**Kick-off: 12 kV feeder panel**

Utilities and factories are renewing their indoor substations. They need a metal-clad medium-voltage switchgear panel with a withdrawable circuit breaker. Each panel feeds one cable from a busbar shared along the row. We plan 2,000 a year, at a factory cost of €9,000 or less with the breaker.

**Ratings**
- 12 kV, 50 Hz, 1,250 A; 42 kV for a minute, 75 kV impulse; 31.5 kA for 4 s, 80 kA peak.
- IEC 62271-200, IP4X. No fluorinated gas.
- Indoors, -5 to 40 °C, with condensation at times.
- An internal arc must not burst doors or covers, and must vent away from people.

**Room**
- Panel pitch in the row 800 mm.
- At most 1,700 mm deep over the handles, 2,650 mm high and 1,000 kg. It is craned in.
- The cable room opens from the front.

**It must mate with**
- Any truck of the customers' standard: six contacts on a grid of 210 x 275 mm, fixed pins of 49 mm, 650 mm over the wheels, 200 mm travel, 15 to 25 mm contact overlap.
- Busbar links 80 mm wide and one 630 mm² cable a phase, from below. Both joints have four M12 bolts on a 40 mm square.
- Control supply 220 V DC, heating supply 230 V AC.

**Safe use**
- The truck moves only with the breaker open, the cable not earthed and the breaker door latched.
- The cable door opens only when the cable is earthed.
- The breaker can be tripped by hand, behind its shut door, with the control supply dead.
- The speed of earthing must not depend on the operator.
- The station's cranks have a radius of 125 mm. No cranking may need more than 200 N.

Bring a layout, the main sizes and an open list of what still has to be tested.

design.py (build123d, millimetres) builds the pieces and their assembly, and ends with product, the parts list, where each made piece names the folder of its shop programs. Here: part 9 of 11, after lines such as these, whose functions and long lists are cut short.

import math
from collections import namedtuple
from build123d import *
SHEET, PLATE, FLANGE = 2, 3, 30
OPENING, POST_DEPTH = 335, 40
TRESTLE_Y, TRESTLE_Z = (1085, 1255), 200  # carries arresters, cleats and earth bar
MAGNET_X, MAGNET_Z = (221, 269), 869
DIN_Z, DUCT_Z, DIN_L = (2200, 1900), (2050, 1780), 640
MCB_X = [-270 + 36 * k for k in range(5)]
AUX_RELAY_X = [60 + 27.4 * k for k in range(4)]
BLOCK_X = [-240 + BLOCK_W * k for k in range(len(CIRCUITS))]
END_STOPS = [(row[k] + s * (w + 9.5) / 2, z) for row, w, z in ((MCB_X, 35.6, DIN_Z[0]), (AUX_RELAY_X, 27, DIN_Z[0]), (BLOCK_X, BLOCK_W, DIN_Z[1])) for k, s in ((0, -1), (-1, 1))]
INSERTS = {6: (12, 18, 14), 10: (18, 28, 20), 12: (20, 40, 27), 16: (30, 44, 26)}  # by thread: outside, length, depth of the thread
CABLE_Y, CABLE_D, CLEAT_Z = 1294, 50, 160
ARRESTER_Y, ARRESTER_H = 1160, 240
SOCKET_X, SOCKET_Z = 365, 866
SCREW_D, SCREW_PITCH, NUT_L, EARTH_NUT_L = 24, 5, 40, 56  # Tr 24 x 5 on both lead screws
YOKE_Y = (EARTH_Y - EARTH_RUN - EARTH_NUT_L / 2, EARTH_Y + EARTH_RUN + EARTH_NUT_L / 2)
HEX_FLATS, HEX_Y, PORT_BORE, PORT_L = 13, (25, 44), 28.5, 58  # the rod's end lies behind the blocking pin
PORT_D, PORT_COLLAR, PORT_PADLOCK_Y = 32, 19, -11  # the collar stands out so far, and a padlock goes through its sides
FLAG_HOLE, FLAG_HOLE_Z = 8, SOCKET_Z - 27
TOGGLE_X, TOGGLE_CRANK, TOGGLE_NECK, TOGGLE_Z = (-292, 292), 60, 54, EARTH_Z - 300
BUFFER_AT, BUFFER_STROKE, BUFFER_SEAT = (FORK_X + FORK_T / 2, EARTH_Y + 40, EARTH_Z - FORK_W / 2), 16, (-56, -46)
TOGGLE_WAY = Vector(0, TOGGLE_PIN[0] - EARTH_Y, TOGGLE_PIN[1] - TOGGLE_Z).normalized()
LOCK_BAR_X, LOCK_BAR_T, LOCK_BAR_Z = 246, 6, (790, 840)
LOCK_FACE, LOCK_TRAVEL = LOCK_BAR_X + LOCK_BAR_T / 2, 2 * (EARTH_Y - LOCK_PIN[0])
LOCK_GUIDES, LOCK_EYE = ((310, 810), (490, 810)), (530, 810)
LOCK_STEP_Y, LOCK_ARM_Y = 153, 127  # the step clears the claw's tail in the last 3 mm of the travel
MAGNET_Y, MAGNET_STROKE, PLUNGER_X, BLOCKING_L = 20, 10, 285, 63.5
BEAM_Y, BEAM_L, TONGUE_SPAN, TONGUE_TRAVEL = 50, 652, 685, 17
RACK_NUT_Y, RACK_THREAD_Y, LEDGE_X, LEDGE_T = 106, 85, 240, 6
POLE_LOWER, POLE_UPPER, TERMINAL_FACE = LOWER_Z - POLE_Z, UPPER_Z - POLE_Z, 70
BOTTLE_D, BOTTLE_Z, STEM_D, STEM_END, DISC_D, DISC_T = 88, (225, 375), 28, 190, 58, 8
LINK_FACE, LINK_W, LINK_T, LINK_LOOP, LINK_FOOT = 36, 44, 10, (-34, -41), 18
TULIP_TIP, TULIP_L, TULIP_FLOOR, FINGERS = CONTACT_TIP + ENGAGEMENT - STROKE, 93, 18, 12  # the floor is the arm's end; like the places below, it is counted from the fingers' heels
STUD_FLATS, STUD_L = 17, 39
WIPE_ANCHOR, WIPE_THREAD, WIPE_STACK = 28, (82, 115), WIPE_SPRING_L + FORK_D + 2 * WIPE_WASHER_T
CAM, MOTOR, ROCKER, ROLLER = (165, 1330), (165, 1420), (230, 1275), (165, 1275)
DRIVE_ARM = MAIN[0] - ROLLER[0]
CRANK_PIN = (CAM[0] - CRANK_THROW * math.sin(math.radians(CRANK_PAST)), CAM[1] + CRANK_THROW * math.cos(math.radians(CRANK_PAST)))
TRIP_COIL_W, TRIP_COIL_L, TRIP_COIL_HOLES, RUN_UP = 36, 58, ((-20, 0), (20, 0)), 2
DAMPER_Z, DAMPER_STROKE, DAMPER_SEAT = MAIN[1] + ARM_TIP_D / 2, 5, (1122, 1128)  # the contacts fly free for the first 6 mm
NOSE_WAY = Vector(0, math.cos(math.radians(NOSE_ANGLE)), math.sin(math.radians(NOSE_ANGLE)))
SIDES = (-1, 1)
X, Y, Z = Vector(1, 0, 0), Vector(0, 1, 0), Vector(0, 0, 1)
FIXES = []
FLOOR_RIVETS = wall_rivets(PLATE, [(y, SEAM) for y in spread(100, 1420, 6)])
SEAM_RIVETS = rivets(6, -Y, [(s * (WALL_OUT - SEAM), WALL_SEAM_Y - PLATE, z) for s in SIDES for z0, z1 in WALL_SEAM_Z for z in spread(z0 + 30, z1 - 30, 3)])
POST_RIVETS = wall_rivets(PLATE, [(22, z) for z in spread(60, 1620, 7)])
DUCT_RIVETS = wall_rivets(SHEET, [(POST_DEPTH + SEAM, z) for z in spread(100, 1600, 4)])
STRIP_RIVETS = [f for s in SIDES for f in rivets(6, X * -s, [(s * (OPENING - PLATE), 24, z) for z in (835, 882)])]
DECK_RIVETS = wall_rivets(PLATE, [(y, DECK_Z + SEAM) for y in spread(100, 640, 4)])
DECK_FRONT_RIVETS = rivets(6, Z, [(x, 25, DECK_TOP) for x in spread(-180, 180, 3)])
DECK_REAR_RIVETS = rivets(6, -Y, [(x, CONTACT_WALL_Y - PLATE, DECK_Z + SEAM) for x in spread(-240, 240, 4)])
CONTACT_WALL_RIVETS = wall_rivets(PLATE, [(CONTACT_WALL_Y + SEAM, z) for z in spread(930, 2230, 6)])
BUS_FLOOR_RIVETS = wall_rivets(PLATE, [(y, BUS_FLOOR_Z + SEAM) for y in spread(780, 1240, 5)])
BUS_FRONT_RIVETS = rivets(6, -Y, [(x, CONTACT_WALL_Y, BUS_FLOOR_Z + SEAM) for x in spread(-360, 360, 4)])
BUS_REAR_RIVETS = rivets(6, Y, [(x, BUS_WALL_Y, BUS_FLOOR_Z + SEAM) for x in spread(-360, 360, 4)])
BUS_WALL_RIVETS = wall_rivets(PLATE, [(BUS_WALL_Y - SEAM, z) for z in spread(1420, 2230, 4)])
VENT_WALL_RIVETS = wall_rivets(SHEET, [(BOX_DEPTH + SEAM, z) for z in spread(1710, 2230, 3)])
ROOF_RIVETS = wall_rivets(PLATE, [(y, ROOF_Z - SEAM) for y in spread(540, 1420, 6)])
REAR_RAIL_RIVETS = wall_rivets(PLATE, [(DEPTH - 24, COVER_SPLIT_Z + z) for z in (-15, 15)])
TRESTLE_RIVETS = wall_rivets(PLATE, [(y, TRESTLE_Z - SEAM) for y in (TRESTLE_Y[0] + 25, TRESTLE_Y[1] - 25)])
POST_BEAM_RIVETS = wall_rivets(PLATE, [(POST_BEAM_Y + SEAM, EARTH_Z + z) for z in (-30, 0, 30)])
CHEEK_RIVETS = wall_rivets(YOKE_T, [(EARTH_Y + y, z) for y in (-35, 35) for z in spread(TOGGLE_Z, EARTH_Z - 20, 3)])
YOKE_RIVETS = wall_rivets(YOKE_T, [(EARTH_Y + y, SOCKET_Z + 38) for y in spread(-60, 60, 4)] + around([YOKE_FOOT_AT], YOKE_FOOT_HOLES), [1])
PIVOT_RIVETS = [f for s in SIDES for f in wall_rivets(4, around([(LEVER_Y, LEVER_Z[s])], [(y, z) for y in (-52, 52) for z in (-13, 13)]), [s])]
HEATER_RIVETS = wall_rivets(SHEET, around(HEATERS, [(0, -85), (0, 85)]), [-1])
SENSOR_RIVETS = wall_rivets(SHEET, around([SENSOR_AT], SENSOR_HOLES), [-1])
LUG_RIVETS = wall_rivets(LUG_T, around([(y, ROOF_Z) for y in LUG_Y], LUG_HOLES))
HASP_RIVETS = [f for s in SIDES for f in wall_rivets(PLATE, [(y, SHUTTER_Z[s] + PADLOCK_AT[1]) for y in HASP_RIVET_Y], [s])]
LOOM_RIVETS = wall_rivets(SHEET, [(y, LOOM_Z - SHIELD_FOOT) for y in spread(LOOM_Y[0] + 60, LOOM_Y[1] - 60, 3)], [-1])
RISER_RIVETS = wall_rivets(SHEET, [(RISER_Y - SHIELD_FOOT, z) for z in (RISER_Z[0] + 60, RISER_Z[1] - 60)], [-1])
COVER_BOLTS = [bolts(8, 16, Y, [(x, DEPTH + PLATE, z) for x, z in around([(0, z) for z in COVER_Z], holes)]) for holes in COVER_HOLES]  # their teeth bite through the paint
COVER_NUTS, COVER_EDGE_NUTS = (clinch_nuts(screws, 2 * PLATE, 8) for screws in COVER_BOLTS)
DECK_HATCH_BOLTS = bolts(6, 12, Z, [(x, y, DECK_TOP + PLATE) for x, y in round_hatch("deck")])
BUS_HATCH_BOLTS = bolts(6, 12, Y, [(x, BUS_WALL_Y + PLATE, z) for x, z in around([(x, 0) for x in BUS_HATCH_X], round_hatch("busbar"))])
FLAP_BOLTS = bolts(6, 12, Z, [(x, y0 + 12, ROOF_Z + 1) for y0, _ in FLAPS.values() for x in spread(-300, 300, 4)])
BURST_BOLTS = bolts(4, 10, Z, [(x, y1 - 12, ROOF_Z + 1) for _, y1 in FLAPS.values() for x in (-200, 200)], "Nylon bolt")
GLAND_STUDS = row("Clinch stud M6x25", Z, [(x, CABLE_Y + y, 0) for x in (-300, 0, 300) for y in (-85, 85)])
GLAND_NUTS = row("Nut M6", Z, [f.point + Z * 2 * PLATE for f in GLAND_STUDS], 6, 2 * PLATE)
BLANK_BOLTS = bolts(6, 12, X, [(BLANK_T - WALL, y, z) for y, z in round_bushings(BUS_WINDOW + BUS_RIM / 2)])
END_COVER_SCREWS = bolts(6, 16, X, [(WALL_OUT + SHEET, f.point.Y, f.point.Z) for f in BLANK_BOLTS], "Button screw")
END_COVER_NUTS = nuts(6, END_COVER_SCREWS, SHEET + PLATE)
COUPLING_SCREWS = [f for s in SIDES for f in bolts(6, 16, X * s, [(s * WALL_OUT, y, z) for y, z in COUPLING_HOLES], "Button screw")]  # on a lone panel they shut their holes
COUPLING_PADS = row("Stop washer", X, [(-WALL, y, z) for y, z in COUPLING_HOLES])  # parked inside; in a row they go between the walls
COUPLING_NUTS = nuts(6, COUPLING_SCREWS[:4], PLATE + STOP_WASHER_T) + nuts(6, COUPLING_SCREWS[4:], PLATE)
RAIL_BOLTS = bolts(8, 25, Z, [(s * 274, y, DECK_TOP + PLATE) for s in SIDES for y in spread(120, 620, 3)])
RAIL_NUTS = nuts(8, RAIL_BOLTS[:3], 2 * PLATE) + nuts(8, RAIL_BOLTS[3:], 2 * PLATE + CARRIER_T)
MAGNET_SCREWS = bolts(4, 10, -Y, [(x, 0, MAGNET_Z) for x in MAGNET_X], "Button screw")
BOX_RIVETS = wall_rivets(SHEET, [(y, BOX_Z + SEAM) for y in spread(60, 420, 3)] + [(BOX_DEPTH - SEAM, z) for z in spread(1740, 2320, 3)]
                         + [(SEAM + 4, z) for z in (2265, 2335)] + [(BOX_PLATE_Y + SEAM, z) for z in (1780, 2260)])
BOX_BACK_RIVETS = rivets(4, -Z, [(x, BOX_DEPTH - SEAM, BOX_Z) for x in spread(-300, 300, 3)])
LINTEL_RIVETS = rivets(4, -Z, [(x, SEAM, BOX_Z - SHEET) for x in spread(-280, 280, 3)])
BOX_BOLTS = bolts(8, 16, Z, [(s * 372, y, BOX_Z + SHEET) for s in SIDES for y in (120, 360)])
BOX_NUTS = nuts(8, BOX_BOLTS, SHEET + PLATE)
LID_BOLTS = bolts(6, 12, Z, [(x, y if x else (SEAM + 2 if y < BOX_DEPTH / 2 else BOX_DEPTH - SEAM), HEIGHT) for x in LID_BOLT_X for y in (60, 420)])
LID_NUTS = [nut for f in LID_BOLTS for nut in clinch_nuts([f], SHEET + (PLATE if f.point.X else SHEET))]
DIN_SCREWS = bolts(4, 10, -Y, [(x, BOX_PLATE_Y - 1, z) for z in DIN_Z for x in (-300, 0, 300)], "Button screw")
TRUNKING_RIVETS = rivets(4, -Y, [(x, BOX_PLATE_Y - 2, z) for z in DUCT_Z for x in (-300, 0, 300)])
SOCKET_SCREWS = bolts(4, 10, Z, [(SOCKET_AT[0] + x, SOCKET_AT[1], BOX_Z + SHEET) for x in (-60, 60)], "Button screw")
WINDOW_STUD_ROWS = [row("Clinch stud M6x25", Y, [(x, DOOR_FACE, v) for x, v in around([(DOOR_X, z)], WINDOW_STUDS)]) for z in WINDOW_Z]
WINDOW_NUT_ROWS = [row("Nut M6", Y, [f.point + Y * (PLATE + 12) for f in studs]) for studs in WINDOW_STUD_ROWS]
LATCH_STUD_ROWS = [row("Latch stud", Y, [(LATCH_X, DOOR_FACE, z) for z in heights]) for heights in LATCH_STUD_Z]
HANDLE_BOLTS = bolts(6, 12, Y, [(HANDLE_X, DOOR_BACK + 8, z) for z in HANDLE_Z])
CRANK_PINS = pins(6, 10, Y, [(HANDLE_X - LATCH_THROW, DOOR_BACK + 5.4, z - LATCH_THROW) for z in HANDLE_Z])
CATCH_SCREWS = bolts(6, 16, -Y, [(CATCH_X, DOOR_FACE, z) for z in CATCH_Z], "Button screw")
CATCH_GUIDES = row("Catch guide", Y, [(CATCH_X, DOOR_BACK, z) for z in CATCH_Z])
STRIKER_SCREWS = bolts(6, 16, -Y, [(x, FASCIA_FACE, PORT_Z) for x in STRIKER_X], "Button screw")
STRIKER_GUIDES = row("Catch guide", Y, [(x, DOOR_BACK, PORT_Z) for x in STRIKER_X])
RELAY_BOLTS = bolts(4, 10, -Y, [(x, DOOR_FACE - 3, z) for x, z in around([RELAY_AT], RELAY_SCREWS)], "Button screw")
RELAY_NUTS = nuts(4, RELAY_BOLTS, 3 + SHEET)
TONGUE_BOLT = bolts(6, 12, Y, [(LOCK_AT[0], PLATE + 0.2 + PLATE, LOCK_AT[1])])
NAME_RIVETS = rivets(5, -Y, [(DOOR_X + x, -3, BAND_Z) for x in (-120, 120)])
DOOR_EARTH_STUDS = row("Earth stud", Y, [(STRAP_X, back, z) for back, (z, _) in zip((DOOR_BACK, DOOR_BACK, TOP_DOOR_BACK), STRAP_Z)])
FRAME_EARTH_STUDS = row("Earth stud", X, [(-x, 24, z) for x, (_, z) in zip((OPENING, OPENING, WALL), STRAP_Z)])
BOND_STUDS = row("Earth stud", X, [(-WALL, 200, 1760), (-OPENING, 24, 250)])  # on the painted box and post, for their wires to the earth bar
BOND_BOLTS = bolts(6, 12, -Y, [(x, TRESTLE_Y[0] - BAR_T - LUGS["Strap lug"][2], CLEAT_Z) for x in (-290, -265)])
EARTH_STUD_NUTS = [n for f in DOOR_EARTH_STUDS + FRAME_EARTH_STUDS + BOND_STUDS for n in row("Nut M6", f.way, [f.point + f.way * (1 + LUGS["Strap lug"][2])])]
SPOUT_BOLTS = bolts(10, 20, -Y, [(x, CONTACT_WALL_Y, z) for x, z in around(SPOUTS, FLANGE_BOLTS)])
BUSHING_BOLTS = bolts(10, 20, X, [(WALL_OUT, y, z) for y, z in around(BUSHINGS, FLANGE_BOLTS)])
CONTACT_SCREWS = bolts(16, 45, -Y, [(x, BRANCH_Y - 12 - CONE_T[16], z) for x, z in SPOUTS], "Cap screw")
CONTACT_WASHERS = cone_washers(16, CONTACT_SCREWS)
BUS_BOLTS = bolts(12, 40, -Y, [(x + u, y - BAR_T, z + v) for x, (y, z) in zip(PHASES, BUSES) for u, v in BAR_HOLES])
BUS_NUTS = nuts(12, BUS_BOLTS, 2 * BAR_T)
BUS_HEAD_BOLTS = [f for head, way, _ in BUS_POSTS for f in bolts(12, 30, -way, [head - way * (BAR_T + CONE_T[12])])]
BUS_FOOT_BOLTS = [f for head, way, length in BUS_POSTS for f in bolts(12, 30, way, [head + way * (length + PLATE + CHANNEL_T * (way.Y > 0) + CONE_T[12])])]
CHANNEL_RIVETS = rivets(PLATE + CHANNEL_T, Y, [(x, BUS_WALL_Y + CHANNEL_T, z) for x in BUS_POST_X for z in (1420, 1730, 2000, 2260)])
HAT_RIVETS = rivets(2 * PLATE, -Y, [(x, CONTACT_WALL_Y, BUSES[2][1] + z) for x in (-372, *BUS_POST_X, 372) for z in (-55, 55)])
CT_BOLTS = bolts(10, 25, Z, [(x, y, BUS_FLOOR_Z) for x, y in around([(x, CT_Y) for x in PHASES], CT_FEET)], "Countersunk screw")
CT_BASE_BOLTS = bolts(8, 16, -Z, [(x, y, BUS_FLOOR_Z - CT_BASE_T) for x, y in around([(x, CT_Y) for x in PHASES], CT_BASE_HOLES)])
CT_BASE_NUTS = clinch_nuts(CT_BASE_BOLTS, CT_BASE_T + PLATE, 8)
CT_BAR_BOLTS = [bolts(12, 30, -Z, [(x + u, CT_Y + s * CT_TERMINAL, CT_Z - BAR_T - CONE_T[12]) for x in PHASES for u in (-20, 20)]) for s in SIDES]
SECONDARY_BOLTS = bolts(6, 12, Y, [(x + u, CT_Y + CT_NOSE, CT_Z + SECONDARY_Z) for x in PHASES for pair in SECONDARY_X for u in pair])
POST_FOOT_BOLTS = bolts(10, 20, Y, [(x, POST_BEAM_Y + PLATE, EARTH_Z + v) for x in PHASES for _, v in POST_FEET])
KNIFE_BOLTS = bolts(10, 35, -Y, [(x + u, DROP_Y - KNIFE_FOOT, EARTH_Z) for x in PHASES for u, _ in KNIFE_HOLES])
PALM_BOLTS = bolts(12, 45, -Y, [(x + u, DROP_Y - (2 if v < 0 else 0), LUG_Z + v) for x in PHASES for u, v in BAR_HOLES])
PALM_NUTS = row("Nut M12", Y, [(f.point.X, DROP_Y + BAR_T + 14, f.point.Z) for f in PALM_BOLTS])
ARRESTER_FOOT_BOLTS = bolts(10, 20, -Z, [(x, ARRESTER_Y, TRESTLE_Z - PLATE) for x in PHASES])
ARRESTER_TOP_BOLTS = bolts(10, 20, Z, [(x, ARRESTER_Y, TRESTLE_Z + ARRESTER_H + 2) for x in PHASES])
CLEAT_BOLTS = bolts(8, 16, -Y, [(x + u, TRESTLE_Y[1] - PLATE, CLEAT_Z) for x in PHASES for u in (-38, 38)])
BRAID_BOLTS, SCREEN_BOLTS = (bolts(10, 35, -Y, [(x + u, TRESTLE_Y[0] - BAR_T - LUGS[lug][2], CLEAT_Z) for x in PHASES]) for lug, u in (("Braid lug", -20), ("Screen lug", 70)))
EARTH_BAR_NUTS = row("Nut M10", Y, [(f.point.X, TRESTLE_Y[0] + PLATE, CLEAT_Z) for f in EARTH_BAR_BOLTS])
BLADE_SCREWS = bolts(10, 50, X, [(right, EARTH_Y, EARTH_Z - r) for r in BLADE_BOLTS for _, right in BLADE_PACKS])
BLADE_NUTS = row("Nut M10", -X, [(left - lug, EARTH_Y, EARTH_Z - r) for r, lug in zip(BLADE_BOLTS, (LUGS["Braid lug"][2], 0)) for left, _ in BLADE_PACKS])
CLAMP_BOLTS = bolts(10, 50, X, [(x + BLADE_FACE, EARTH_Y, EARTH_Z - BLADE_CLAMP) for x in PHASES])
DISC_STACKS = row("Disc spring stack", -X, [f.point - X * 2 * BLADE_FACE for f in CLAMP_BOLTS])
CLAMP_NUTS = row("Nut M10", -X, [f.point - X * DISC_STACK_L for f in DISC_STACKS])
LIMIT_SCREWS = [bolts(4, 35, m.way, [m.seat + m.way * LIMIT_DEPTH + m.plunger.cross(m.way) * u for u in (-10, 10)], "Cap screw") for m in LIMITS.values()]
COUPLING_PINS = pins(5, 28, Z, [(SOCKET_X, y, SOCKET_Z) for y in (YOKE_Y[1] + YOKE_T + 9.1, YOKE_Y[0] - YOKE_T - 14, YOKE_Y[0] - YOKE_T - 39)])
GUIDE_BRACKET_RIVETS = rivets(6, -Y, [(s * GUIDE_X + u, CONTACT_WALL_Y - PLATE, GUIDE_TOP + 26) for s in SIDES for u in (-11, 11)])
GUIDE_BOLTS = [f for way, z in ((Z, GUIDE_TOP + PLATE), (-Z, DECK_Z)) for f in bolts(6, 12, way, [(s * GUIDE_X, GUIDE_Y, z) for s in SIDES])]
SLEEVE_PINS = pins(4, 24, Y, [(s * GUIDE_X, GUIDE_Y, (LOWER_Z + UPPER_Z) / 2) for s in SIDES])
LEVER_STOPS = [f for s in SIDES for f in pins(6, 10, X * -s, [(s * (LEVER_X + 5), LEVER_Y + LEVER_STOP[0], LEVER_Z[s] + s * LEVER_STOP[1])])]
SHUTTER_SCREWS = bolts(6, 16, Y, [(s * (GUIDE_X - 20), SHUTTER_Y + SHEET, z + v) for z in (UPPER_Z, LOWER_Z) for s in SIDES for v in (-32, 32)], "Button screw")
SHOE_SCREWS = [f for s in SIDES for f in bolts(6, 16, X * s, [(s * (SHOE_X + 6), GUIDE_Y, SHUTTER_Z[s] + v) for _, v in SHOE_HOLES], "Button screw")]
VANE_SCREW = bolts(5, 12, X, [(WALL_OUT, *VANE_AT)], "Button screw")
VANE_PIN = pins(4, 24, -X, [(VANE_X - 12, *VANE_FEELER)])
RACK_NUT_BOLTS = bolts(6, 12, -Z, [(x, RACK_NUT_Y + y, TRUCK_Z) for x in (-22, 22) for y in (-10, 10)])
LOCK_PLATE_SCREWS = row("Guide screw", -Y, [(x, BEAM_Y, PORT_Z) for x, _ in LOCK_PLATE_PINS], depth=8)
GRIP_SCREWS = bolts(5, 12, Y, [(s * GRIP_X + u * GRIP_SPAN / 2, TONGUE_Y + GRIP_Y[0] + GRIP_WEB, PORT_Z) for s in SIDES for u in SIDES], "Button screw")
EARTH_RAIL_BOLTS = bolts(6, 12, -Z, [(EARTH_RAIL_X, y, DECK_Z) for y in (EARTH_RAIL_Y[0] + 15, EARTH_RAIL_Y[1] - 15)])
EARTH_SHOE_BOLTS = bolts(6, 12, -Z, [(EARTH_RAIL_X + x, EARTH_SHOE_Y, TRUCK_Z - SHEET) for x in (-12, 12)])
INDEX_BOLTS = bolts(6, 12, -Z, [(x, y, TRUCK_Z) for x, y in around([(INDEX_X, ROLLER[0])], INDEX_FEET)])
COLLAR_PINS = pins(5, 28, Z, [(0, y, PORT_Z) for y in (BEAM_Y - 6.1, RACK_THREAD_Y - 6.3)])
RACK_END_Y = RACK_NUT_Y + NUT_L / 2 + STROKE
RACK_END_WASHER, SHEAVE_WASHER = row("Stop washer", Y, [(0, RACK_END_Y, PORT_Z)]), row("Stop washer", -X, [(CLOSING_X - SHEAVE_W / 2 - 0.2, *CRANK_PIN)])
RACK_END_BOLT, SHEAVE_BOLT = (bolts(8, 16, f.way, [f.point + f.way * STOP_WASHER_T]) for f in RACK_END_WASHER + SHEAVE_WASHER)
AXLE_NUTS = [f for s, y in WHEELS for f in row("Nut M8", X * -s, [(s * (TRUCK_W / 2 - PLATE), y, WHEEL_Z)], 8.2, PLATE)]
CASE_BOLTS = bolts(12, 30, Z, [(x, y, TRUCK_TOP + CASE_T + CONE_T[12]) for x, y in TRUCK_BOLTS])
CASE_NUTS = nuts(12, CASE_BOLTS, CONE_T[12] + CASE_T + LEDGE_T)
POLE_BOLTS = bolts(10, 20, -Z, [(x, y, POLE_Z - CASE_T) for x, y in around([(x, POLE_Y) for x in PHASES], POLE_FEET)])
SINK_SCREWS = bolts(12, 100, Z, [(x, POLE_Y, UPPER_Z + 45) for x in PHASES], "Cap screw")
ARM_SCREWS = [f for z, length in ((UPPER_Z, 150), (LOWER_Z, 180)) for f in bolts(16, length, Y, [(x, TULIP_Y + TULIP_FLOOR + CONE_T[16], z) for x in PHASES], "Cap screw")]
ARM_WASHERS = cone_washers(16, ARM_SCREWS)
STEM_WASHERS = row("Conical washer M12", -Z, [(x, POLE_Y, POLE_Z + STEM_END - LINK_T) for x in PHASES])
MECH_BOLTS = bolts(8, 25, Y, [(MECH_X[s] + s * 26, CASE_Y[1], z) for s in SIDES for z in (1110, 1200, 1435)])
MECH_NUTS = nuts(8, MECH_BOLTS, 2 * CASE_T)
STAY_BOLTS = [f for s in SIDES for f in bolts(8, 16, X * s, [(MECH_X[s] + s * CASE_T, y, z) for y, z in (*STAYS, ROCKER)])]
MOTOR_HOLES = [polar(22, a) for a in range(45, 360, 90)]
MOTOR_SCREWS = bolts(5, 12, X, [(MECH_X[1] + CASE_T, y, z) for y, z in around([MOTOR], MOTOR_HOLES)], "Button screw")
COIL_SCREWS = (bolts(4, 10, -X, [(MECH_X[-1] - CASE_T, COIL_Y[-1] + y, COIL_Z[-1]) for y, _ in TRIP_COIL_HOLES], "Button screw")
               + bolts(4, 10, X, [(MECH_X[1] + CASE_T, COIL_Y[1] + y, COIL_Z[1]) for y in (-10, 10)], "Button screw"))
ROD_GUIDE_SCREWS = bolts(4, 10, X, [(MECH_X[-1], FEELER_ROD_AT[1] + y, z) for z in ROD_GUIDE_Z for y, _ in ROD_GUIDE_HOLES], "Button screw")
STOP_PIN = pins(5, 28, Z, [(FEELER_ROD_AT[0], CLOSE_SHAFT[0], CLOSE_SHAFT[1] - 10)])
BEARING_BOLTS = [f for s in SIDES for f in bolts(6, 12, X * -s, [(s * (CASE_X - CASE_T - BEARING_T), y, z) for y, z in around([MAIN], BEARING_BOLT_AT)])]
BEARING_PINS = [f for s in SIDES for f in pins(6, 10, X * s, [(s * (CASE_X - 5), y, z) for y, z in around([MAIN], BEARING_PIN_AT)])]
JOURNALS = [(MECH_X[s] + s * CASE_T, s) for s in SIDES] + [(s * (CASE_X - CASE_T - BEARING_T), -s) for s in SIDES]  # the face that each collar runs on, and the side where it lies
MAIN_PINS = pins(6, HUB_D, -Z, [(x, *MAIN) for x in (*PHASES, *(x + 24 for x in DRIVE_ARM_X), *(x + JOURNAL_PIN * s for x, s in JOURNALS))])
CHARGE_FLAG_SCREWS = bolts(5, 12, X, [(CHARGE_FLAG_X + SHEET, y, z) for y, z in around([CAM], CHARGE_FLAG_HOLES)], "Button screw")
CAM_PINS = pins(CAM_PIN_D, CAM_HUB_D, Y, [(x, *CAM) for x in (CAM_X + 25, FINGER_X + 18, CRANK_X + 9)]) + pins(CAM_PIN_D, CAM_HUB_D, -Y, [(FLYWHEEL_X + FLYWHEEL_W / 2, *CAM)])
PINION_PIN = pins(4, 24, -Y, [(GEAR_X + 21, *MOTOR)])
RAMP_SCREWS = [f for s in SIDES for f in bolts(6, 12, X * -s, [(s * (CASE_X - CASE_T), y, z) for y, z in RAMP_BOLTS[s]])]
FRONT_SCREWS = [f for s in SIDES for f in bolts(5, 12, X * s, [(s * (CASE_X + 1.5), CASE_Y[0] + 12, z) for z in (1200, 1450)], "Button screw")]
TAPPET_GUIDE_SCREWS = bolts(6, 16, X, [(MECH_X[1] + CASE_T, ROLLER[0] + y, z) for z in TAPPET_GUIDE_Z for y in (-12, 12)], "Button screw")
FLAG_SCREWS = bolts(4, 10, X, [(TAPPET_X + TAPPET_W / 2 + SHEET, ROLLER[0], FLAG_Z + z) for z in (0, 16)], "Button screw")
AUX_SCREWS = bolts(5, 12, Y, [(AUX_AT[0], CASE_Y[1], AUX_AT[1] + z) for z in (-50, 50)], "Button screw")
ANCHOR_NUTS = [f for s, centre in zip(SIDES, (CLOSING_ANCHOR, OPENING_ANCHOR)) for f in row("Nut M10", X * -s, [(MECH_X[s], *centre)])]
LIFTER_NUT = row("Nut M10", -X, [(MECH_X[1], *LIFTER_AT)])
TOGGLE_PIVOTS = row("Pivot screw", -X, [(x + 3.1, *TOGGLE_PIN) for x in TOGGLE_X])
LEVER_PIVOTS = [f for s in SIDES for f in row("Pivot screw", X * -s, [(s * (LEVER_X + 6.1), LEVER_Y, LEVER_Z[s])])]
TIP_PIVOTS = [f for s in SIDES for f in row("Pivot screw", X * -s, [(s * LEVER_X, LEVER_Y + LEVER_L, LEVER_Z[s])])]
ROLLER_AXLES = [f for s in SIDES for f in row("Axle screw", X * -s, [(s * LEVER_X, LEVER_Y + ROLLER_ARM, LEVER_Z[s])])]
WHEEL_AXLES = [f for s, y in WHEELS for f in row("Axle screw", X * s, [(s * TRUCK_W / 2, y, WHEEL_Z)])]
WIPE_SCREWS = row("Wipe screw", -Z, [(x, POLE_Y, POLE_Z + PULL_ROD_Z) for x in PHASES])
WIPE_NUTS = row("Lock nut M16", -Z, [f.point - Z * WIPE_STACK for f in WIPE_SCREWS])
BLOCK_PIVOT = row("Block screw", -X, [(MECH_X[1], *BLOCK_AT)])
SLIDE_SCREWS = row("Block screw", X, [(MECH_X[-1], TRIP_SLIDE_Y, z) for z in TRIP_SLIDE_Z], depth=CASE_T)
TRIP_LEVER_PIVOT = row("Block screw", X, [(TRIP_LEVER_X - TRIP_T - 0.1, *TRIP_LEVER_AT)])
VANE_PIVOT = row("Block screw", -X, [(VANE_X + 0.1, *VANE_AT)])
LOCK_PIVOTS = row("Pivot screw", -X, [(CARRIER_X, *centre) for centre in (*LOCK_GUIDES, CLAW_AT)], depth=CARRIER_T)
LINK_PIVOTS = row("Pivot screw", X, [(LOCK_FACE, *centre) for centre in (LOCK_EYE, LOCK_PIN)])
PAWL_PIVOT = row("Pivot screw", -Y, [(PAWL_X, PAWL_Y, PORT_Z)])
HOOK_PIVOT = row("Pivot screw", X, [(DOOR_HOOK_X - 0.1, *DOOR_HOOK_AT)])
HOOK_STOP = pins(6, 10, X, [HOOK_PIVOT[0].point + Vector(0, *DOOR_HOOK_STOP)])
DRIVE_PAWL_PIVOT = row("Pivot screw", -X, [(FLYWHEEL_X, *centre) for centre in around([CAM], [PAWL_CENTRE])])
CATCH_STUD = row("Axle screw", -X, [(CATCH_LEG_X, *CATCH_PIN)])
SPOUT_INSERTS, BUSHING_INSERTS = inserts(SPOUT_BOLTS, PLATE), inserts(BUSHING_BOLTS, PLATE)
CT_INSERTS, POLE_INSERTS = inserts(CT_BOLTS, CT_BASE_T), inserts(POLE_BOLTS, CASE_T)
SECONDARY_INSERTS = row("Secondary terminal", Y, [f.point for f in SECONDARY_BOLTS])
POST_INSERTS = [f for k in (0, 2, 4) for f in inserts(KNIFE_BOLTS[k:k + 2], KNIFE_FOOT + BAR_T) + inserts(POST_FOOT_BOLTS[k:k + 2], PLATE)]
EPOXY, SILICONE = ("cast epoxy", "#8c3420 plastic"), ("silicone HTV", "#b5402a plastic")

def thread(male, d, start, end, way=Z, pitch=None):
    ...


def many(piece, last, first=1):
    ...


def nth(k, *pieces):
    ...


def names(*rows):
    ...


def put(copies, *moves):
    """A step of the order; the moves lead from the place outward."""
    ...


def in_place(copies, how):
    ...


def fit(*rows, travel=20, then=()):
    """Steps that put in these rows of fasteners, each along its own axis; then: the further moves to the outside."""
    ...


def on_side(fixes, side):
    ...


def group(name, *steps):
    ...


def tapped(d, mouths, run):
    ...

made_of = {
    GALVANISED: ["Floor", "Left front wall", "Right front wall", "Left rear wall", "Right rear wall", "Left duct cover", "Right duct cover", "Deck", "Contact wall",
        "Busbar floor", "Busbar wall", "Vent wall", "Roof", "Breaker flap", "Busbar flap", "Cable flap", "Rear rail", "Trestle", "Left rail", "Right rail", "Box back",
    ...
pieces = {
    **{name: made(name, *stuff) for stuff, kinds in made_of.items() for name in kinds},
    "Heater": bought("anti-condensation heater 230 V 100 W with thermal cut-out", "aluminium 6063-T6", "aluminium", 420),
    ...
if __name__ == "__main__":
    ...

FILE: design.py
    for piece, threads in {
        "Pivot screw": [thread(True, 8, 0, -8)], "Axle screw": [thread(True, 8, 0, -13)], "Wipe screw": [thread(True, 16, *WIPE_THREAD)],
        "Panel nut": [thread(False, 22, 0, 5, Y, 1.5)], "Port nut": [thread(False, 40, 0, 5, Y, 1.5)],
        "Button guide": [thread(True, 22, 5, 14, Y, 1.5)], "Port sleeve": [thread(True, 40, 6, 18, Y, 1.5)], "Bolt guide": [thread(True, 22, -2.5, -11, Z, 1.5)],
        "Earthing port": [thread(True, PORT_D, POST_DEPTH, PORT_L, Y, 1.5)], "Blocking pin": [thread(True, 5, -1.6, -9, X)], "Earthing flag": [thread(True, 6, 2, 9, Y)],
        "Interlock bar": tapped(6, [(SOCKET_X, LOCK_ARM_Y, FLAG_HOLE_Z)], Y * LOCK_BAR_T) + tapped(8, [(LOCK_FACE, *LOCK_EYE)], X * -LOCK_BAR_T),
        "Toggle rod": [thread(True, 12, 3.5 - TOGGLE_NECK, 16 - TOGGLE_NECK)], "Toggle eye": [thread(False, 12, -TOGGLE_NECK, 19 - TOGGLE_NECK)],
        **dict.fromkeys(("White lamp", "Green lamp", "Red lamp", "Selector", "Lock housing"), [thread(True, 22, 0, 16, Y, 1.5)]),
        **dict.fromkeys(("Spring post", "Anchor bar"), [thread(True, 10, 0, -14)]), "Crank post": [thread(True, 16, 0, -18)],
        "Spring crank": tapped(16, [(0, CRANK_PIN[0] - CAM[0], CRANK_PIN[1] - CAM[1])], X * 18),
        "Drive arm": tapped(10, [(0, -DRIVE_ARM, 0)], X * 12),
        "Pull rod stud": [thread(True, 12, 3, 30), thread(True, 12, -STUD_L, -STUD_L - 18)], "Pull rod insert": [thread(False, 12, 0, -INSERTS[12][2])], "Moving stem": [thread(False, 12, 0, 19)],
        "Lock magnet": tapped(4, [(x - sum(MAGNET_X) / 2, PLATE - MAGNET_Y, 0) for x in MAGNET_X], Y * 10), "Control socket": tapped(4, [(-60, 0, 0), (60, 0, 0)], Z * -12),
        "Lock knob": tapped(6, [(0, 34, 0)], Y * -13), "Cable cleat": tapped(8, [(x, TRESTLE_Y[1] - CABLE_Y, 0) for x in (-38, 38)], Y * 16),
        "Surge arrester": tapped(10, [(0, 0, 0), (0, 0, ARRESTER_H - 20)], Z * 20),
        "Button bush": [thread(True, 22, 2, 10, Y, 1.5)], "Damper bracket": [{**tapped(10, [(0, ROLLER[0], DAMPER_SEAT[0])], Z * 6)[0], "d": 20}],
        "Buffer bracket": [thread(False, 25, *BUFFER_SEAT, Z, 1.5)],
        "Charging motor": tapped(5, [(0, y, z) for y, z in MOTOR_HOLES], X * -10), "Release coil": tapped(4, [(13, -10, 0), (13, 10, 0)], X * -6.5),
        "Racking screw": [{**thread(True, SCREW_D, RACK_THREAD_Y - BEAM_Y, RACK_END_Y - BEAM_Y, Y, SCREW_PITCH), "left": True}, *tapped(8, [(0, RACK_END_Y - BEAM_Y, 0)], Y * -16)],
        "Racking nut": [{**thread(False, SCREW_D, -NUT_L / 2, NUT_L / 2, Y, SCREW_PITCH), "left": True}],
        "Earthing screw": [thread(True, SCREW_D, 0, YOKE_Y[1] - YOKE_Y[0], Y, SCREW_PITCH)], "Earthing nut": [thread(False, SCREW_D, -EARTH_NUT_L / 2, EARTH_NUT_L / 2, Y, SCREW_PITCH)],
        "Auxiliary switch": tapped(5, [(0, 0, -50), (0, 0, 50)], Y * -10),
        "Trip coil": tapped(4, [(-TRIP_COIL_W / 2, y, z) for y, z in TRIP_COIL_HOLES], X * 7),
        "Flexible link": tapped(16, [(0, LINK_FACE, POLE_LOWER - STEM_END)], Y * -LINK_FOOT),
    }.items():
        pieces[piece]["threads"] = threads
    for piece in {"Latch pin", *(f.piece for f in FIXES if f.piece.startswith("Rivet"))}:
        pieces[piece]["set"] = True

    # ---- Order of assembly, with the joins that are made on the way
    # Pivot screws, spring posts and all screws of breaker and truck go in with anaerobic thread locker. Journals, screws and knives are greased.
    joins = []
    door_buttons, coils = nth(1, "Door trip button", "Door button"), [nth(1, "Trip coil", "Trip plunger"), nth(1, "Release coil", "Release plunger")]

    def join(kind, base, *copies):
        joins.extend([c, base, kind] for c in copies)

    def casting(resin, fixes, *more):
        """The inserts stand in the mould and the resin sets round them."""
        join("overmould", resin, *names(fixes), *more)
        return group(resin.lower(), put([*names(fixes), *more]), in_place(resin, "poured") if resin.rpartition("-")[0] in made_of[EPOXY] else put(resin, Z * 250))

    def four(fixes, k):
        return fixes[4 * k - 4:4 * k]

    def with_hinges(name, sheet, half, numbers, way, *more):
        halves = [f"Hinge {half} half-{k}" for k in numbers]
        join("weld", sheet, *halves)
        return group(name, put(sheet), put(halves, way * 40), *more)

    def clinched(sheet, fixes):
        """Nuts are pressed in while the sheet is still loose."""
        join("press", sheet, *names(fixes))
        return fit(fixes)

    def earth_point(sheet, k):
        """The stud is welded on before the sheet is painted."""
        join("weld", sheet, f"Earth stud-{k}")
        return put(f"Earth stud-{k}", EARTH_STUD_NUTS[k - 1].way * 20)

    def strap_end(k):
        return [put(f"Strap lug-{k}", EARTH_STUD_NUTS[k - 1].way * 20), *fit(EARTH_STUD_NUTS[k - 1:k])]

    def side_wall(hand, side):
        rear, blank = f"{hand} rear wall-1", [put("Blanking plate-1", X * 40), *fit(BLANK_BOLTS)] if side < 0 else []
        return group(f"{hand.lower()} wall", put(rear), *clinched(rear, on_side(COVER_NUTS, side)), *blank, put("Supply inlet-4" if side > 0 else "Supply inlet-3", X * 40 * side),
                     put(f"{hand} front wall-1", Y * -40), *fit(*(on_side(fixes, side) for fixes in (SEAM_RIVETS, COUPLING_SCREWS, COUPLING_PADS, COUPLING_NUTS))))

    def rear_cover(k):
        ribs = many("Door stiffener", 4 * k + 8, 4 * k + 5)
        join("weld", f"Rear cover-{k}", *ribs)
        return [group(f"rear cover {k}", put(f"Rear cover-{k}"), put(ribs, Y * -40)), put(f"@rear cover {k}", Y * 60)]

    def pinned(fixes, *hubs):
        joins.extend([f.copy, hub, "press"] for f, hub in zip(fixes, hubs))

    def transformer(k):
        cores, windings, ends, supports = (many(n, 2 * k, 2 * k - 1) for n in ("Transformer core", "Transformer winding", "Transformer terminal", "Core support"))
        body, primary = nth(k, "Transformer body", "Transformer primary")
        join("solder", primary, *ends)  # a silver braze, by induction
        join("overmould", body, primary, *ends, *cores, *windings, *supports, *names(four(CT_INSERTS, k), four(SECONDARY_INSERTS, k)))
        joins.extend([w, c, "glue"] for w, c in zip(windings + supports, cores * 2))
        return group(f"transformer {k}", put(cores), put(supports, Z * 30), in_place(windings, "wound"), put(primary, Y * 220), put(ends[0], Y * -40), put(ends[1], Y * 40),
                     *fit(four(CT_INSERTS, k), four(SECONDARY_INSERTS, k)), in_place(body, "poured"), put(f"Transformer base-{k}", Z * 20),
                     *fit(four(SECONDARY_BOLTS, k), four(CT_BOLTS, k)))

    def pole(k):
        shell, tube, shield, fixed, moving, bellows, guide = nth(k, "Pole shell", "Ceramic envelope", "Vapour shield", "Fixed stem", "Moving stem", "Bellows", "Stem guide")
        upper, lower, sink, link, pull, stud, liner = nth(k, "Upper terminal", "Lower terminal", "Heat sink", "Flexible link", "Pull rod", "Pull rod stud", "Pole liner")
        rod_ends = nth(k, "Wipe screw", "Pull rod insert")
        (foot, fixed_disc), (top, moving_disc) = nth(k, "End cap", "Contact disc"), nth(k + 3, "End cap", "Contact disc")
        join("braze", tube, foot, top, shield)
        join("braze", fixed, top, fixed_disc)
        join("braze", moving, moving_disc)
        join("braze", foot, bellows)
        join("glue", foot, guide)
        join("glue", shell, liner)
        join("solder", fixed, upper)  # a silver braze, by induction
        join("overmould", shell, tube, foot, top, fixed, upper, lower, *names(four(POLE_INSERTS, k)))
        join("overmould", pull, *rod_ends)
        return group(f"pole {k}", put(foot), put(bellows, Z * 70), put(moving, Z * 120), put(moving_disc, Z * 20), put(tube, Z * 160), put(shield, Z * 120), put(fixed_disc, Z * 80),
                     put(fixed, Z * 80), put(top, Z * 30), put(guide, Z * -60), put(upper, Z * 20), put(lower, Y * 20), *fit(four(POLE_INSERTS, k)),
                     in_place(shell, "poured"), put(sink, Z * 100), *fit(SINK_SCREWS[k - 1:k], travel=70),
                     group(f"shunt {k}", put(link), put(STEM_WASHERS[k - 1].copy, Y * 60)), put(f"@shunt {k}", Z * -200), put(stud, Z * -220), put(liner, Z * -110),
                     group(f"pull rod {k}", put(rod_ends), in_place(pull, "poured")), put(f"@pull rod {k}", Z * -220))

    def contact_arm(k):
        (arm, boot, cage), fingers, garters = nth(k, "Contact arm", "Arm sleeve", "Tulip cage"), many("Tulip finger", FINGERS * k, FINGERS * (k - 1) + 1), many("Garter spring", 2 * k, 2 * k - 1)
        joins.extend([boot, seat, "press"] for seat in (arm, f"Pole shell-{(k - 1) % 3 + 1}"))
        for finger in fingers:
            join("snap", finger, *garters)
        return group(f"contact arm {k}", put(arm), put(cage, Y * 40), *(put(finger, (Z * 20).rotate(Axis.Y, 360 * n / FINGERS)) for n, finger in enumerate(fingers)),
                     put(garters, Y * 80), put(boot, Y * -210))

    def latched_door(k, name, catch, *more, welded=()):
        """k: 1 the cable door, 2 the breaker door; catch: what is welded to its latch bar."""
        door, studs, inside = f"{name} door-1", WINDOW_STUD_ROWS[k - 1] + LATCH_STUD_ROWS[k - 1], [*many("Door stiffener", 4 * k, 4 * k - 3), *welded]
        join("weld", f"{name} latch bar-1", catch)
        join("weld", door, f"Handle boss-{k}", *inside)
        join("press", door, *names(studs))
        join("glue", door, f"{name} door seal-1")
        join("press", f"Latch crank-{k}", CRANK_PINS[k - 1].copy)
        return with_hinges(f"{name.lower()} door", door, "door", range(3 * k - 2, 3 * k + 1), -X, put(f"Handle boss-{k}", Y * -20), put(inside, Y * 40),
                           earth_point(door, k), *fit(studs, travel=30),
                           *(put(c, Y * 40) for c in nth(k, "Window grille", "Window gasket", "Window pane", "Window frame")), *fit(WINDOW_NUT_ROWS[k - 1]),
                           group(f"latch bar {k}", put(f"{name} latch bar-1"), put(catch, Y * 40)), put(f"@latch bar {k}", Y * 40), put(many("Latch guide", 4 * k, 4 * k - 3), Y * 40),
                           casting(f"Door handle-{k}", [], f"Handle spindle-{k}"), put(f"@door handle-{k}", Y * -40), put(f"Latch crank-{k}", Y * 40), put(CRANK_PINS[k - 1].copy, Y * 40),
                           *fit(HANDLE_BOLTS[k - 1:k]), put(f"{name} door seal-1", Y * 40), *strap_end(k), *more)

    def mechanism_side(k, plate, *first):
        out = X * SIDES[k - 1]
        pressed = [["Large bush-1", "Anchor pin-1", "Anchor pin-5"], ["Large bush-2", "Anchor pin-2"]][k - 1]
        join("press", plate, *pressed)
        return [put(plate), *first, put(pressed, out * 50)]

    def insulator(k):
        """A busbar's post is cast, and goes onto its bar, or onto the hat."""
        post = [*many("Busbar post", 2), *many("Long busbar post", 2), *many("Busbar post", 4, 3)][k - 1]
        return [casting(post, [], *many("Pull rod insert", 2 * k + 3, 2 * k + 2)), put("@" + post.lower(), Y * 40)]

    def posted_bar(k):
        return [group(f"busbar {k}", put(f"Busbar-{k}"), *insulator(2 * k - 1), *insulator(2 * k), *fit(BUS_HEAD_BOLTS[2 * k - 2:2 * k])), put(f"@busbar {k}", Y * 560)]

    def linkage(k):
        inward, mine = X * -SIDES[k - 1], slice(k - 1, k)
        join("press", f"Lever bracket-{k}", LEVER_STOPS[k - 1].copy)
        return group(f"linkage {k}", put(f"Lever bracket-{k}"), put(LEVER_STOPS[k - 1].copy, inward * 20), put(f"Shutter lever-{k}", inward * 20), put(nth(k, "Shutter roller", "Tip roller"), inward * 20),
                     *fit(LEVER_PIVOTS[mine], TIP_PIVOTS[mine], ROLLER_AXLES[mine], travel=45))

    mimic = nth(1, "Mimic busbar", "Mimic breaker", "Mimic feeder", "Mimic earth") + many("Legend plate", 8)
    join("glue", "Top door-1", *mimic, "Top door seal-1")
    join("snap", "Top door-1", *many("Mimic lamp", 3))
    joins += [["Square clip-1", "Humidity controller-1", "clamp"], ["Square clip-2", "Control switch-1", "clamp"], ["Wide clip-1", "Voltage indicator-1", "clamp"]]
    top_door = with_hinges(
        "top door", "Top door-1", "door", (7, 8), -X, earth_point("Top door-1", 3), put("Top door seal-1", Y * 40), *strap_end(3), put(mimic + many("Mimic lamp", 3), Y * -30),
        put(nth(1, "Relay case", "Relay front", "Relay display") + many("Relay card", 2), Y * -210), put(nth(1, "Voltage indicator", "Indicator window"), Y * -90),
        put(nth(1, "Control switch", "Control knob"), Y * -90), put(nth(1, "Selector", "Selector key"), Y * -90), put(nth(1, "Lock housing", "Lock knob"), Y * -90),
        put(nth(1, "Humidity controller", "White lamp", "Green lamp", "Red lamp"), Y * -90), put([*many("Square clip", 2), "Wide clip-1", *many("Panel nut", 7, 3)], Y * 90),
        *fit(RELAY_BOLTS, RELAY_NUTS))
    join("glue", "Cable door-1", "Warning sign-1", "Door tag-1")
    cable_door = latched_door(1, "Cable", "Door catch-1", *fit(CATCH_SCREWS, CATCH_GUIDES), put(nth(1, "Warning sign", "Door tag"), Y * -20))
    join("glue", "Breaker door-1", "Fascia-1", "Door band-1", "Rating plate-1")
    join("glue", "Fascia-1", "Badge-1", "Port plate-1", *many("Symbol disc", 2))
    breaker_door = latched_door(
        2, "Breaker", "Latch dog-1", put(nth(1, "Fascia", "Door band", "Rating plate"), Y * -20), put(["Badge-1", "Port plate-1", *many("Symbol disc", 2)], Y * -20),
        put(many("Button guide", 2) + many("Fascia sleeve", 2), Y * -90), put([*many("Panel nut", 2), "Door striker-1"], Y * 80), *fit(STRIKER_SCREWS, STRIKER_GUIDES),
        put(many("Button spring", 2), Y * -60), put(door_buttons, Y * -100), put(many("Button clip", 2), X * -20),
        *(put(nth(k, "Limit switch", "Limit plunger"), Z * 10, Y * 40) for k in (5, 6)), *fit(*LIMIT_SCREWS[4:]), welded=nth(1, "Port nut", "Switch bracket"))

    join("snap", "Device rail-1", *many("Miniature breaker", len(MCB_X)), *many("Auxiliary relay", len(AUX_RELAY_X)))
    terminals = [*many("Terminal block", len(BLOCK_X) - 1), "Earth terminal-1"]
    join("snap", "Device rail-2", *terminals)
    joins += [[f"Supply inlet-{k}", sheet, "snap"] for k, sheet in enumerate(nth(1, "Left box side", "Right box side", "Left rear wall", "Right rear wall"), 1)]
    joins += [[f"Rail end stop-{k}", f"Device rail-{DIN_Z.index(z) + 1}", "snap"] for k, (_, z) in enumerate(END_STOPS, 1)]
    join("snap", "Box floor-1", "Wire grommet-1")
    join("snap", "Left duct cover-1", *many("Wire grommet", 4, 2))
    joins += [[f"Wire duct lid-{k}", f"Wire duct-{k}", "snap"] for k in (1, 2)]
    low_voltage_box = group(
        "low-voltage box", put("Box floor-1"), put("Lintel-1", Z * -20), *fit(LINTEL_RIVETS),
        group("box back", put("Box back-1"), *clinched("Box back-1", LID_NUTS[3:4])), put("@box back", Z * 40), *fit(BOX_BACK_RIVETS),
        group("equipment plate", put("Mounting plate-1"), put(many("Device rail", 2) + many("Wire duct", 2), Y * -30), *fit(DIN_SCREWS, TRUNKING_RIVETS),
              put(many("Miniature breaker", len(MCB_X)) + many("Auxiliary relay", len(AUX_RELAY_X)), Y * -30),
              *(put(terminals[k::2], Y * -30) for k in (0, 1)), put(many("Rail end stop", len(END_STOPS)) + many("Wire duct lid", 2), Y * -30)),
        put("@equipment plate", Y * -60), with_hinges("hinge side", "Left box side-1", "post", (7, 8), -Y, earth_point("Left box side-1", 6), earth_point("Left box side-1", 7),
            *clinched("Left box side-1", LID_NUTS[:2]), *strap_end(6), *strap_end(7)),
        put("@hinge side", X * -60), group("header", put("Header-1"), *clinched("Header-1", LID_NUTS[2:3])), put("@header", Y * -60),
        group("lock side", put("Right box side-1"), *clinched("Right box side-1", LID_NUTS[4:])), put("@lock side", X * 60), *fit(BOX_RIVETS),
        put("Supply inlet-1", X * -40), put("Supply inlet-2", X * 40),
        put("Header band-1", Y * -20), put("Name plate-1", Y * -20), *fit(NAME_RIVETS), put("Control socket-1", Z * -20), *fit(SOCKET_SCREWS), put("Wire grommet-1", Z * 30))

    join("weld", "Earthing shaft-1", *many("Blade arm", 3), "Fork arm-1", *many("Toggle arm", 3))
    join("weld", "Switch cheek-2", "Buffer bracket-1")
    joins += [[*nth(k, "Small bush", "Switch cheek"), "press"] for k in (1, 2)]
    join("press", "Screw yoke-1", "Front bush-1", "Small bush-3")
    join("press", "Earthing nut-1", "Drive pin-1")

    earthing_switch = group(
        "earthing switch", put("Earthing shaft-1"), put([*many("Blade arm", 3), "Fork arm-1", *many("Toggle arm", 3)], X * 760),
        put(many("Earthing blade", 6), Y * 60), put(many("Earthing bridge", 2), Y * 60), put(many("Blade spacer", 3) + many("Braid lug", 3), Y * -60),
        *fit(BLADE_SCREWS), *fit(BLADE_NUTS, travel=30, then=[Y * -80]), *fit(CLAMP_BOLTS), *fit(DISC_STACKS, CLAMP_NUTS, travel=30),
        group("toggle", put(many("Toggle eye", 2)), put(many("Toggle rod", 2), TOGGLE_WAY * -30), put(many("Toggle spring", 2), TOGGLE_WAY * -270), put("Toggle bar-1", TOGGLE_WAY * -50)),
        put("@toggle", X * -30), *fit(TOGGLE_PIVOTS), put("Small bush-1", X * -30), put("Switch cheek-1", X * -30), put("Small bush-2", X * 30),
        group("buffer cheek", put("Switch cheek-2"), put("Buffer bracket-1", X * -30), put(nth(1, "Buffer", "Buffer rod"), Z * -90), put("Buffer nut-1", Z * 60)), put("@buffer cheek", X * 90))
    earthing_drive = group(
        "earthing drive", put("Screw yoke-1"), group("earthing nut", put("Earthing nut-1"), put("Drive pin-1", X * -30)), put("@earthing nut", X * -70),
        put("Earthing screw-1", Y * 230), put("Front bush-1", Y * -50), put("Small bush-3", Y * 50),
        put("Thrust collar-1", Y * 30), put("Rod coupling-1", Y * -40), put("Earthing rod-1", Y * -40), *fit(COUPLING_PINS))

    interlock = group(
        "interlock", put("Interlock carrier-1"), put("Interlock bar-1", X * -20, Z * -80), put("Door claw-1", X * -20), put("Interlock link-1", X * 20), *fit(LOCK_PIVOTS, LINK_PIVOTS[:1]),
        put(nth(1, "Limit switch", "Limit plunger"), X * 50), *fit(LIMIT_SCREWS[0]), put("Earthing flag-1", Y * -20))
    magnet = group("lock magnet", put(nth(1, "Lock magnet", "Lock plunger")), put("Blocking pin-1", X * 20))

    join("press", "Charging gear-1", "Freewheel-1")
    join("press", "Drive sleeve-1", "Freewheel-1")
    joins += [["Hook pin-2", "Drive pawl-1", "press"], ["Anchor pin-4", "Flywheel-1", "press"]]
    pinned(CAM_PINS + PINION_PIN, *nth(1, "Closing cam", "Latch finger", "Spring crank", "Flywheel", "Charging pinion"))
    join("weld", "Left mechanism plate-1", "Clutch housing-1")
    join("press", "Right mechanism plate-1", "Anchor pin-3")
    join("press", "Closing block-1", "Hook pin-1")
    join("press", "Closing shaft-1", "Paddle pin-1", *names(STOP_PIN))
    join("press", "Trip slide-1", "Hook pin-3")
    join("press", "Trip latch-1", *many("Needle bearing", 2))
    join("press", "Crank sheave-1", "Needle bearing-3")
    join("stake", "Rocker-1", "Latch pin-1")
    joins += [["Roller clutch-1", "Clutch housing-1", "press"], ["Freewheel-2", "Charging lever-1", "press"]]
    hubs = many("Pole lever", 3) + many("Drive arm", 3) + many("Shaft journal", 4)
    pinned(MAIN_PINS, *hubs)
    pinned(COUPLING_PINS + COLLAR_PINS + SLEEVE_PINS, "Thrust collar-1", "Rod coupling-1", "Rod coupling-1", *many("Thrust collar", 3, 2), *many("Stop sleeve", 2))
    pinned(BEARING_PINS + VANE_PIN, *sorted(many("Shaft bearing", 2) * 2), "Earthing vane-1")
    joins += [[f"Ball bush-{k}", f"Drive slider-{(k + 1) // 2}", "press"] for k in range(1, 5)]
    joins += [[f"Bushing plug-{k}", f"Wall bushing-{k}", "press"] for k in range(1, 4)]
    mechanism = group(
        "mechanism", *mechanism_side(1, "Left mechanism plate-1", put("Clutch housing-1", X * 20), put("Roller clutch-1", X * 30)), put(many("Mechanism stay", 3), X * 30), *fit(STAY_BOLTS[:3]),
        group("feeler rod", put("Feeler rod-1"), put("Rod clip-1", X * -20), put("Button spring-4", Z * 340), put("Rod guide-1", Z * 310), put("Rod clip-2", X * -20), put("Rod guide-2", Z * 40)),
        put("@feeler rod", X * -80), *fit(ROD_GUIDE_SCREWS),
        group("trip slide", put("Trip slide-1"), put("Hook pin-3", X * 20)), put("@trip slide", X * 140), *fit(SLIDE_SCREWS), put("Slide spring-1", X * 30),
        put("Rocker spacer-1", X * 140), group("rocker", put("Rocker-1"), put(nth(1, "Cam roller", "Cam roller ring"), Z * 40), put("Roller pin-1", X * -50), put("Rod clip-3", Y * -25),
              put(nth(1, "Latch roller", "Latch roller ring"), Z * 40), put("Latch pin-1", X * -40)),
        put("@rocker", X * 14, X * 86), group("trip latch", put("Trip latch-1"), put("Needle bearing-1", X * -20), put("Needle bearing-2", X * 20)),
        put("@trip latch", Z * -10, Vector(0, -9, -9), Y * -100), put("Trip axle-1", X * 140), put(coils[0], X * 130), *fit(COIL_SCREWS[:2]),
        group("closing shaft", put("Closing shaft-1"), put("Paddle pin-1", Z * 70)), put("@closing shaft", X * 140),
        put(nth(1, "Closing cam", "Latch finger"), Z * 60, Y * 180), put("Cam shaft-1", X * 210),
        group("right plate", *mechanism_side(2, "Right mechanism plate-1"), put(coils[1], X * -30), *fit(COIL_SCREWS[2:]), put(nth(1, "Charging motor", "Motor shaft"), X * -50), *fit(MOTOR_SCREWS),
              put("Charging pinion-1", X * 40), *fit(PINION_PIN), put(["Anchor pin-3", "Spring post-2"], X * 50), *fit(ANCHOR_NUTS[1:]),
              group("closing block", put("Closing block-1"), put("Hook pin-1", X * -20)), put("@closing block", X * -30), put(names(BLOCK_PIVOT), X * -30),
              put("Block spring-1", X * -30),
              group("tappet", put("Tappet-1"), put(many("Tappet guide", 2), Z * 200), put("Position flag-1", X * 40), *fit(FLAG_SCREWS)), put("@tappet", X * -60), *fit(TAPPET_GUIDE_SCREWS)),
        put("@right plate", X * 220), *fit(STAY_BOLTS[3:]),
        group("charging drive", put("Drive sleeve-1"), group("charging lever", put("Charging lever-1"), put("Freewheel-2", X * 30)), put("@charging lever", X * -50),
              group("gear", put("Charging gear-1"), put("Freewheel-1", X * 30)), put("@gear", X * -30)),
        put("@charging drive", X * 80), put("Lifter post-1", X * 80), *fit(LIFTER_NUT, then=[Y * 60]),
        group("flywheel", put("Flywheel-1"), put("Anchor pin-4", X * -20), group("drive pawl", put("Drive pawl-1"), put("Hook pin-2", X * -20)), put("@drive pawl", X * -20),
              *fit(DRIVE_PAWL_PIVOT), put("Block spring-2", X * -20)),
        put("@flywheel", X * 40),
        put("Spring crank-1", X * -30), *fit(CAM_PINS[:2], CAM_PINS[3:], travel=2), *fit(CAM_PINS[2:3], travel=2, then=[X * -120]), *fit(STOP_PIN),
        put("Crank post-1", X * -30), group("sheave", put("Crank sheave-1"), put("Needle bearing-3", X * -20)), put("@sheave", X * -30), *fit(SHEAVE_WASHER, SHEAVE_BOLT),
        put("Trip spring-1", Z * -20), put("Latch spring-1", Z * 10),
        put("Charge flag-1", X * 20), *fit(CHARGE_FLAG_SCREWS), put(nth(4, "Limit switch", "Limit plunger"), NOSE_WAY * 10, X * -80), *fit(LIMIT_SCREWS[3]))
    join("weld", "Breaker frame-1", "Left breaker side-1", "Right breaker side-1", "Damper bracket-1")
    breaker = group(
        "breaker", put("Breaker frame-1"), put("Left breaker side-1", X * -90), put("Right breaker side-1", X * 90), put("Damper bracket-1", Y * -180),
        *(put(f"Shaft bearing-{k}", X * -90 * s, Z * -90) for k, s in enumerate(SIDES, 1)), *fit(BEARING_BOLTS, travel=80, then=[Z * -90]),
        *(step for k in (1, 2, 3) for step in (pole(k), put(f"@pole {k}", Z * 100))), *fit(POLE_BOLTS, travel=5, then=[Y * -400]),
        mechanism, put("@mechanism", Y * -260), *fit(MECH_BOLTS), *(step for s in SIDES for step in fit(on_side(MECH_NUTS, s), then=[X * s * 80, Y * -200])),
        *(put(f"Shaft journal-{k}", X * 90 * s, Z * -90) for k, (_, s) in enumerate(JOURNALS, 1)),
        put(many("Wipe spring", 3), Z * -130), put(many("Wipe washer", 3), Z * -70), put(many("Pole lever", 3), Z * -90), put(many("Wipe washer", 6, 4), Z * -50), *fit(WIPE_NUTS, travel=40),
        put(["Drive arm-1", "Drive arm-3"], Z * -90), group("spring arm", put("Drive arm-2"), put("Spring post-1", X * -30)), put("@spring arm", Z * -90),
        put("Main shaft-1", X * 660), *fit(MAIN_PINS, travel=40), *fit(BEARING_PINS),
        put("Opening spring-1", Y * -110), put(nth(1, "Damper", "Damper rod"), Z * 85, Y * -110), put("Damper nut-1", Z * 20, Y * -110),
        put(nth(1, "Auxiliary switch", "Auxiliary plunger"), Z * 10, Y * -180), *fit(AUX_SCREWS), put("Hose gland-1", Z * 30), put("Buffer nut-2", Z * -20, Y * -110),
        put("Anchor bar-1", X * -300), *fit(ANCHOR_NUTS[:1], then=[Y * -120]), put("Closing spring-1", X * -30, Y * -140),
        put("Shutter ramp-1", X * -20), put("Shutter ramp-2", X * 20), *fit(RAMP_SCREWS),
        *(step for k in range(1, 7) for step in (contact_arm(k), put(f"@contact arm {k}", Y * 60))), *fit(ARM_WASHERS, ARM_SCREWS, travel=95))
    join("weld", "Truck beam-1", "Beam rib-1", "Index bar-1", "Position cam-1", "Trip lug-1", "Pawl boss-1", "Hook lug-1", *many("Locking cup", 2))
    join("press", "Hook lug-1", *names(HOOK_STOP))
    beam = group(
        "beam", put("Truck beam-1"), put("Beam rib-1", Z * -20), put(nth(1, "Index bar", "Position cam"), Y * 20), put("Trip lug-1", Z * 20), put(["Pawl boss-1", "Hook lug-1", *many("Locking cup", 2)], Y * -20), put("Screw bearing-1", X * 380),
        *(put(f"{piece}-{k}", move) for k, s in enumerate(SIDES, 1)
          for piece, move in (("Tongue spring", X * 300 * s), ("Locking spring", Y * 70), ("Locking pin", Y * 70), ("Beam tongue", X * 300 * s))),
        put(many("Tongue grip", 2), Y * -40), *fit(GRIP_SCREWS),
        group("racking screw", put("Racking screw-1"), put("Thrust collar-3", Y * -80), *fit(COLLAR_PINS[1:])),
        put("@racking screw", Y * 80), put("Thrust collar-2", Y * -50), *fit(COLLAR_PINS[:1]), put("Racking nut-1", Y * 260), *fit(RACK_END_WASHER, RACK_END_BOLT),
        put(many("Plate spring", 2), Y * -40), put("Lock plate-1", Y * -40), *fit(LOCK_PLATE_SCREWS, travel=40))
    join("weld", "Truck tray-1", *many("Truck ledge", 2))
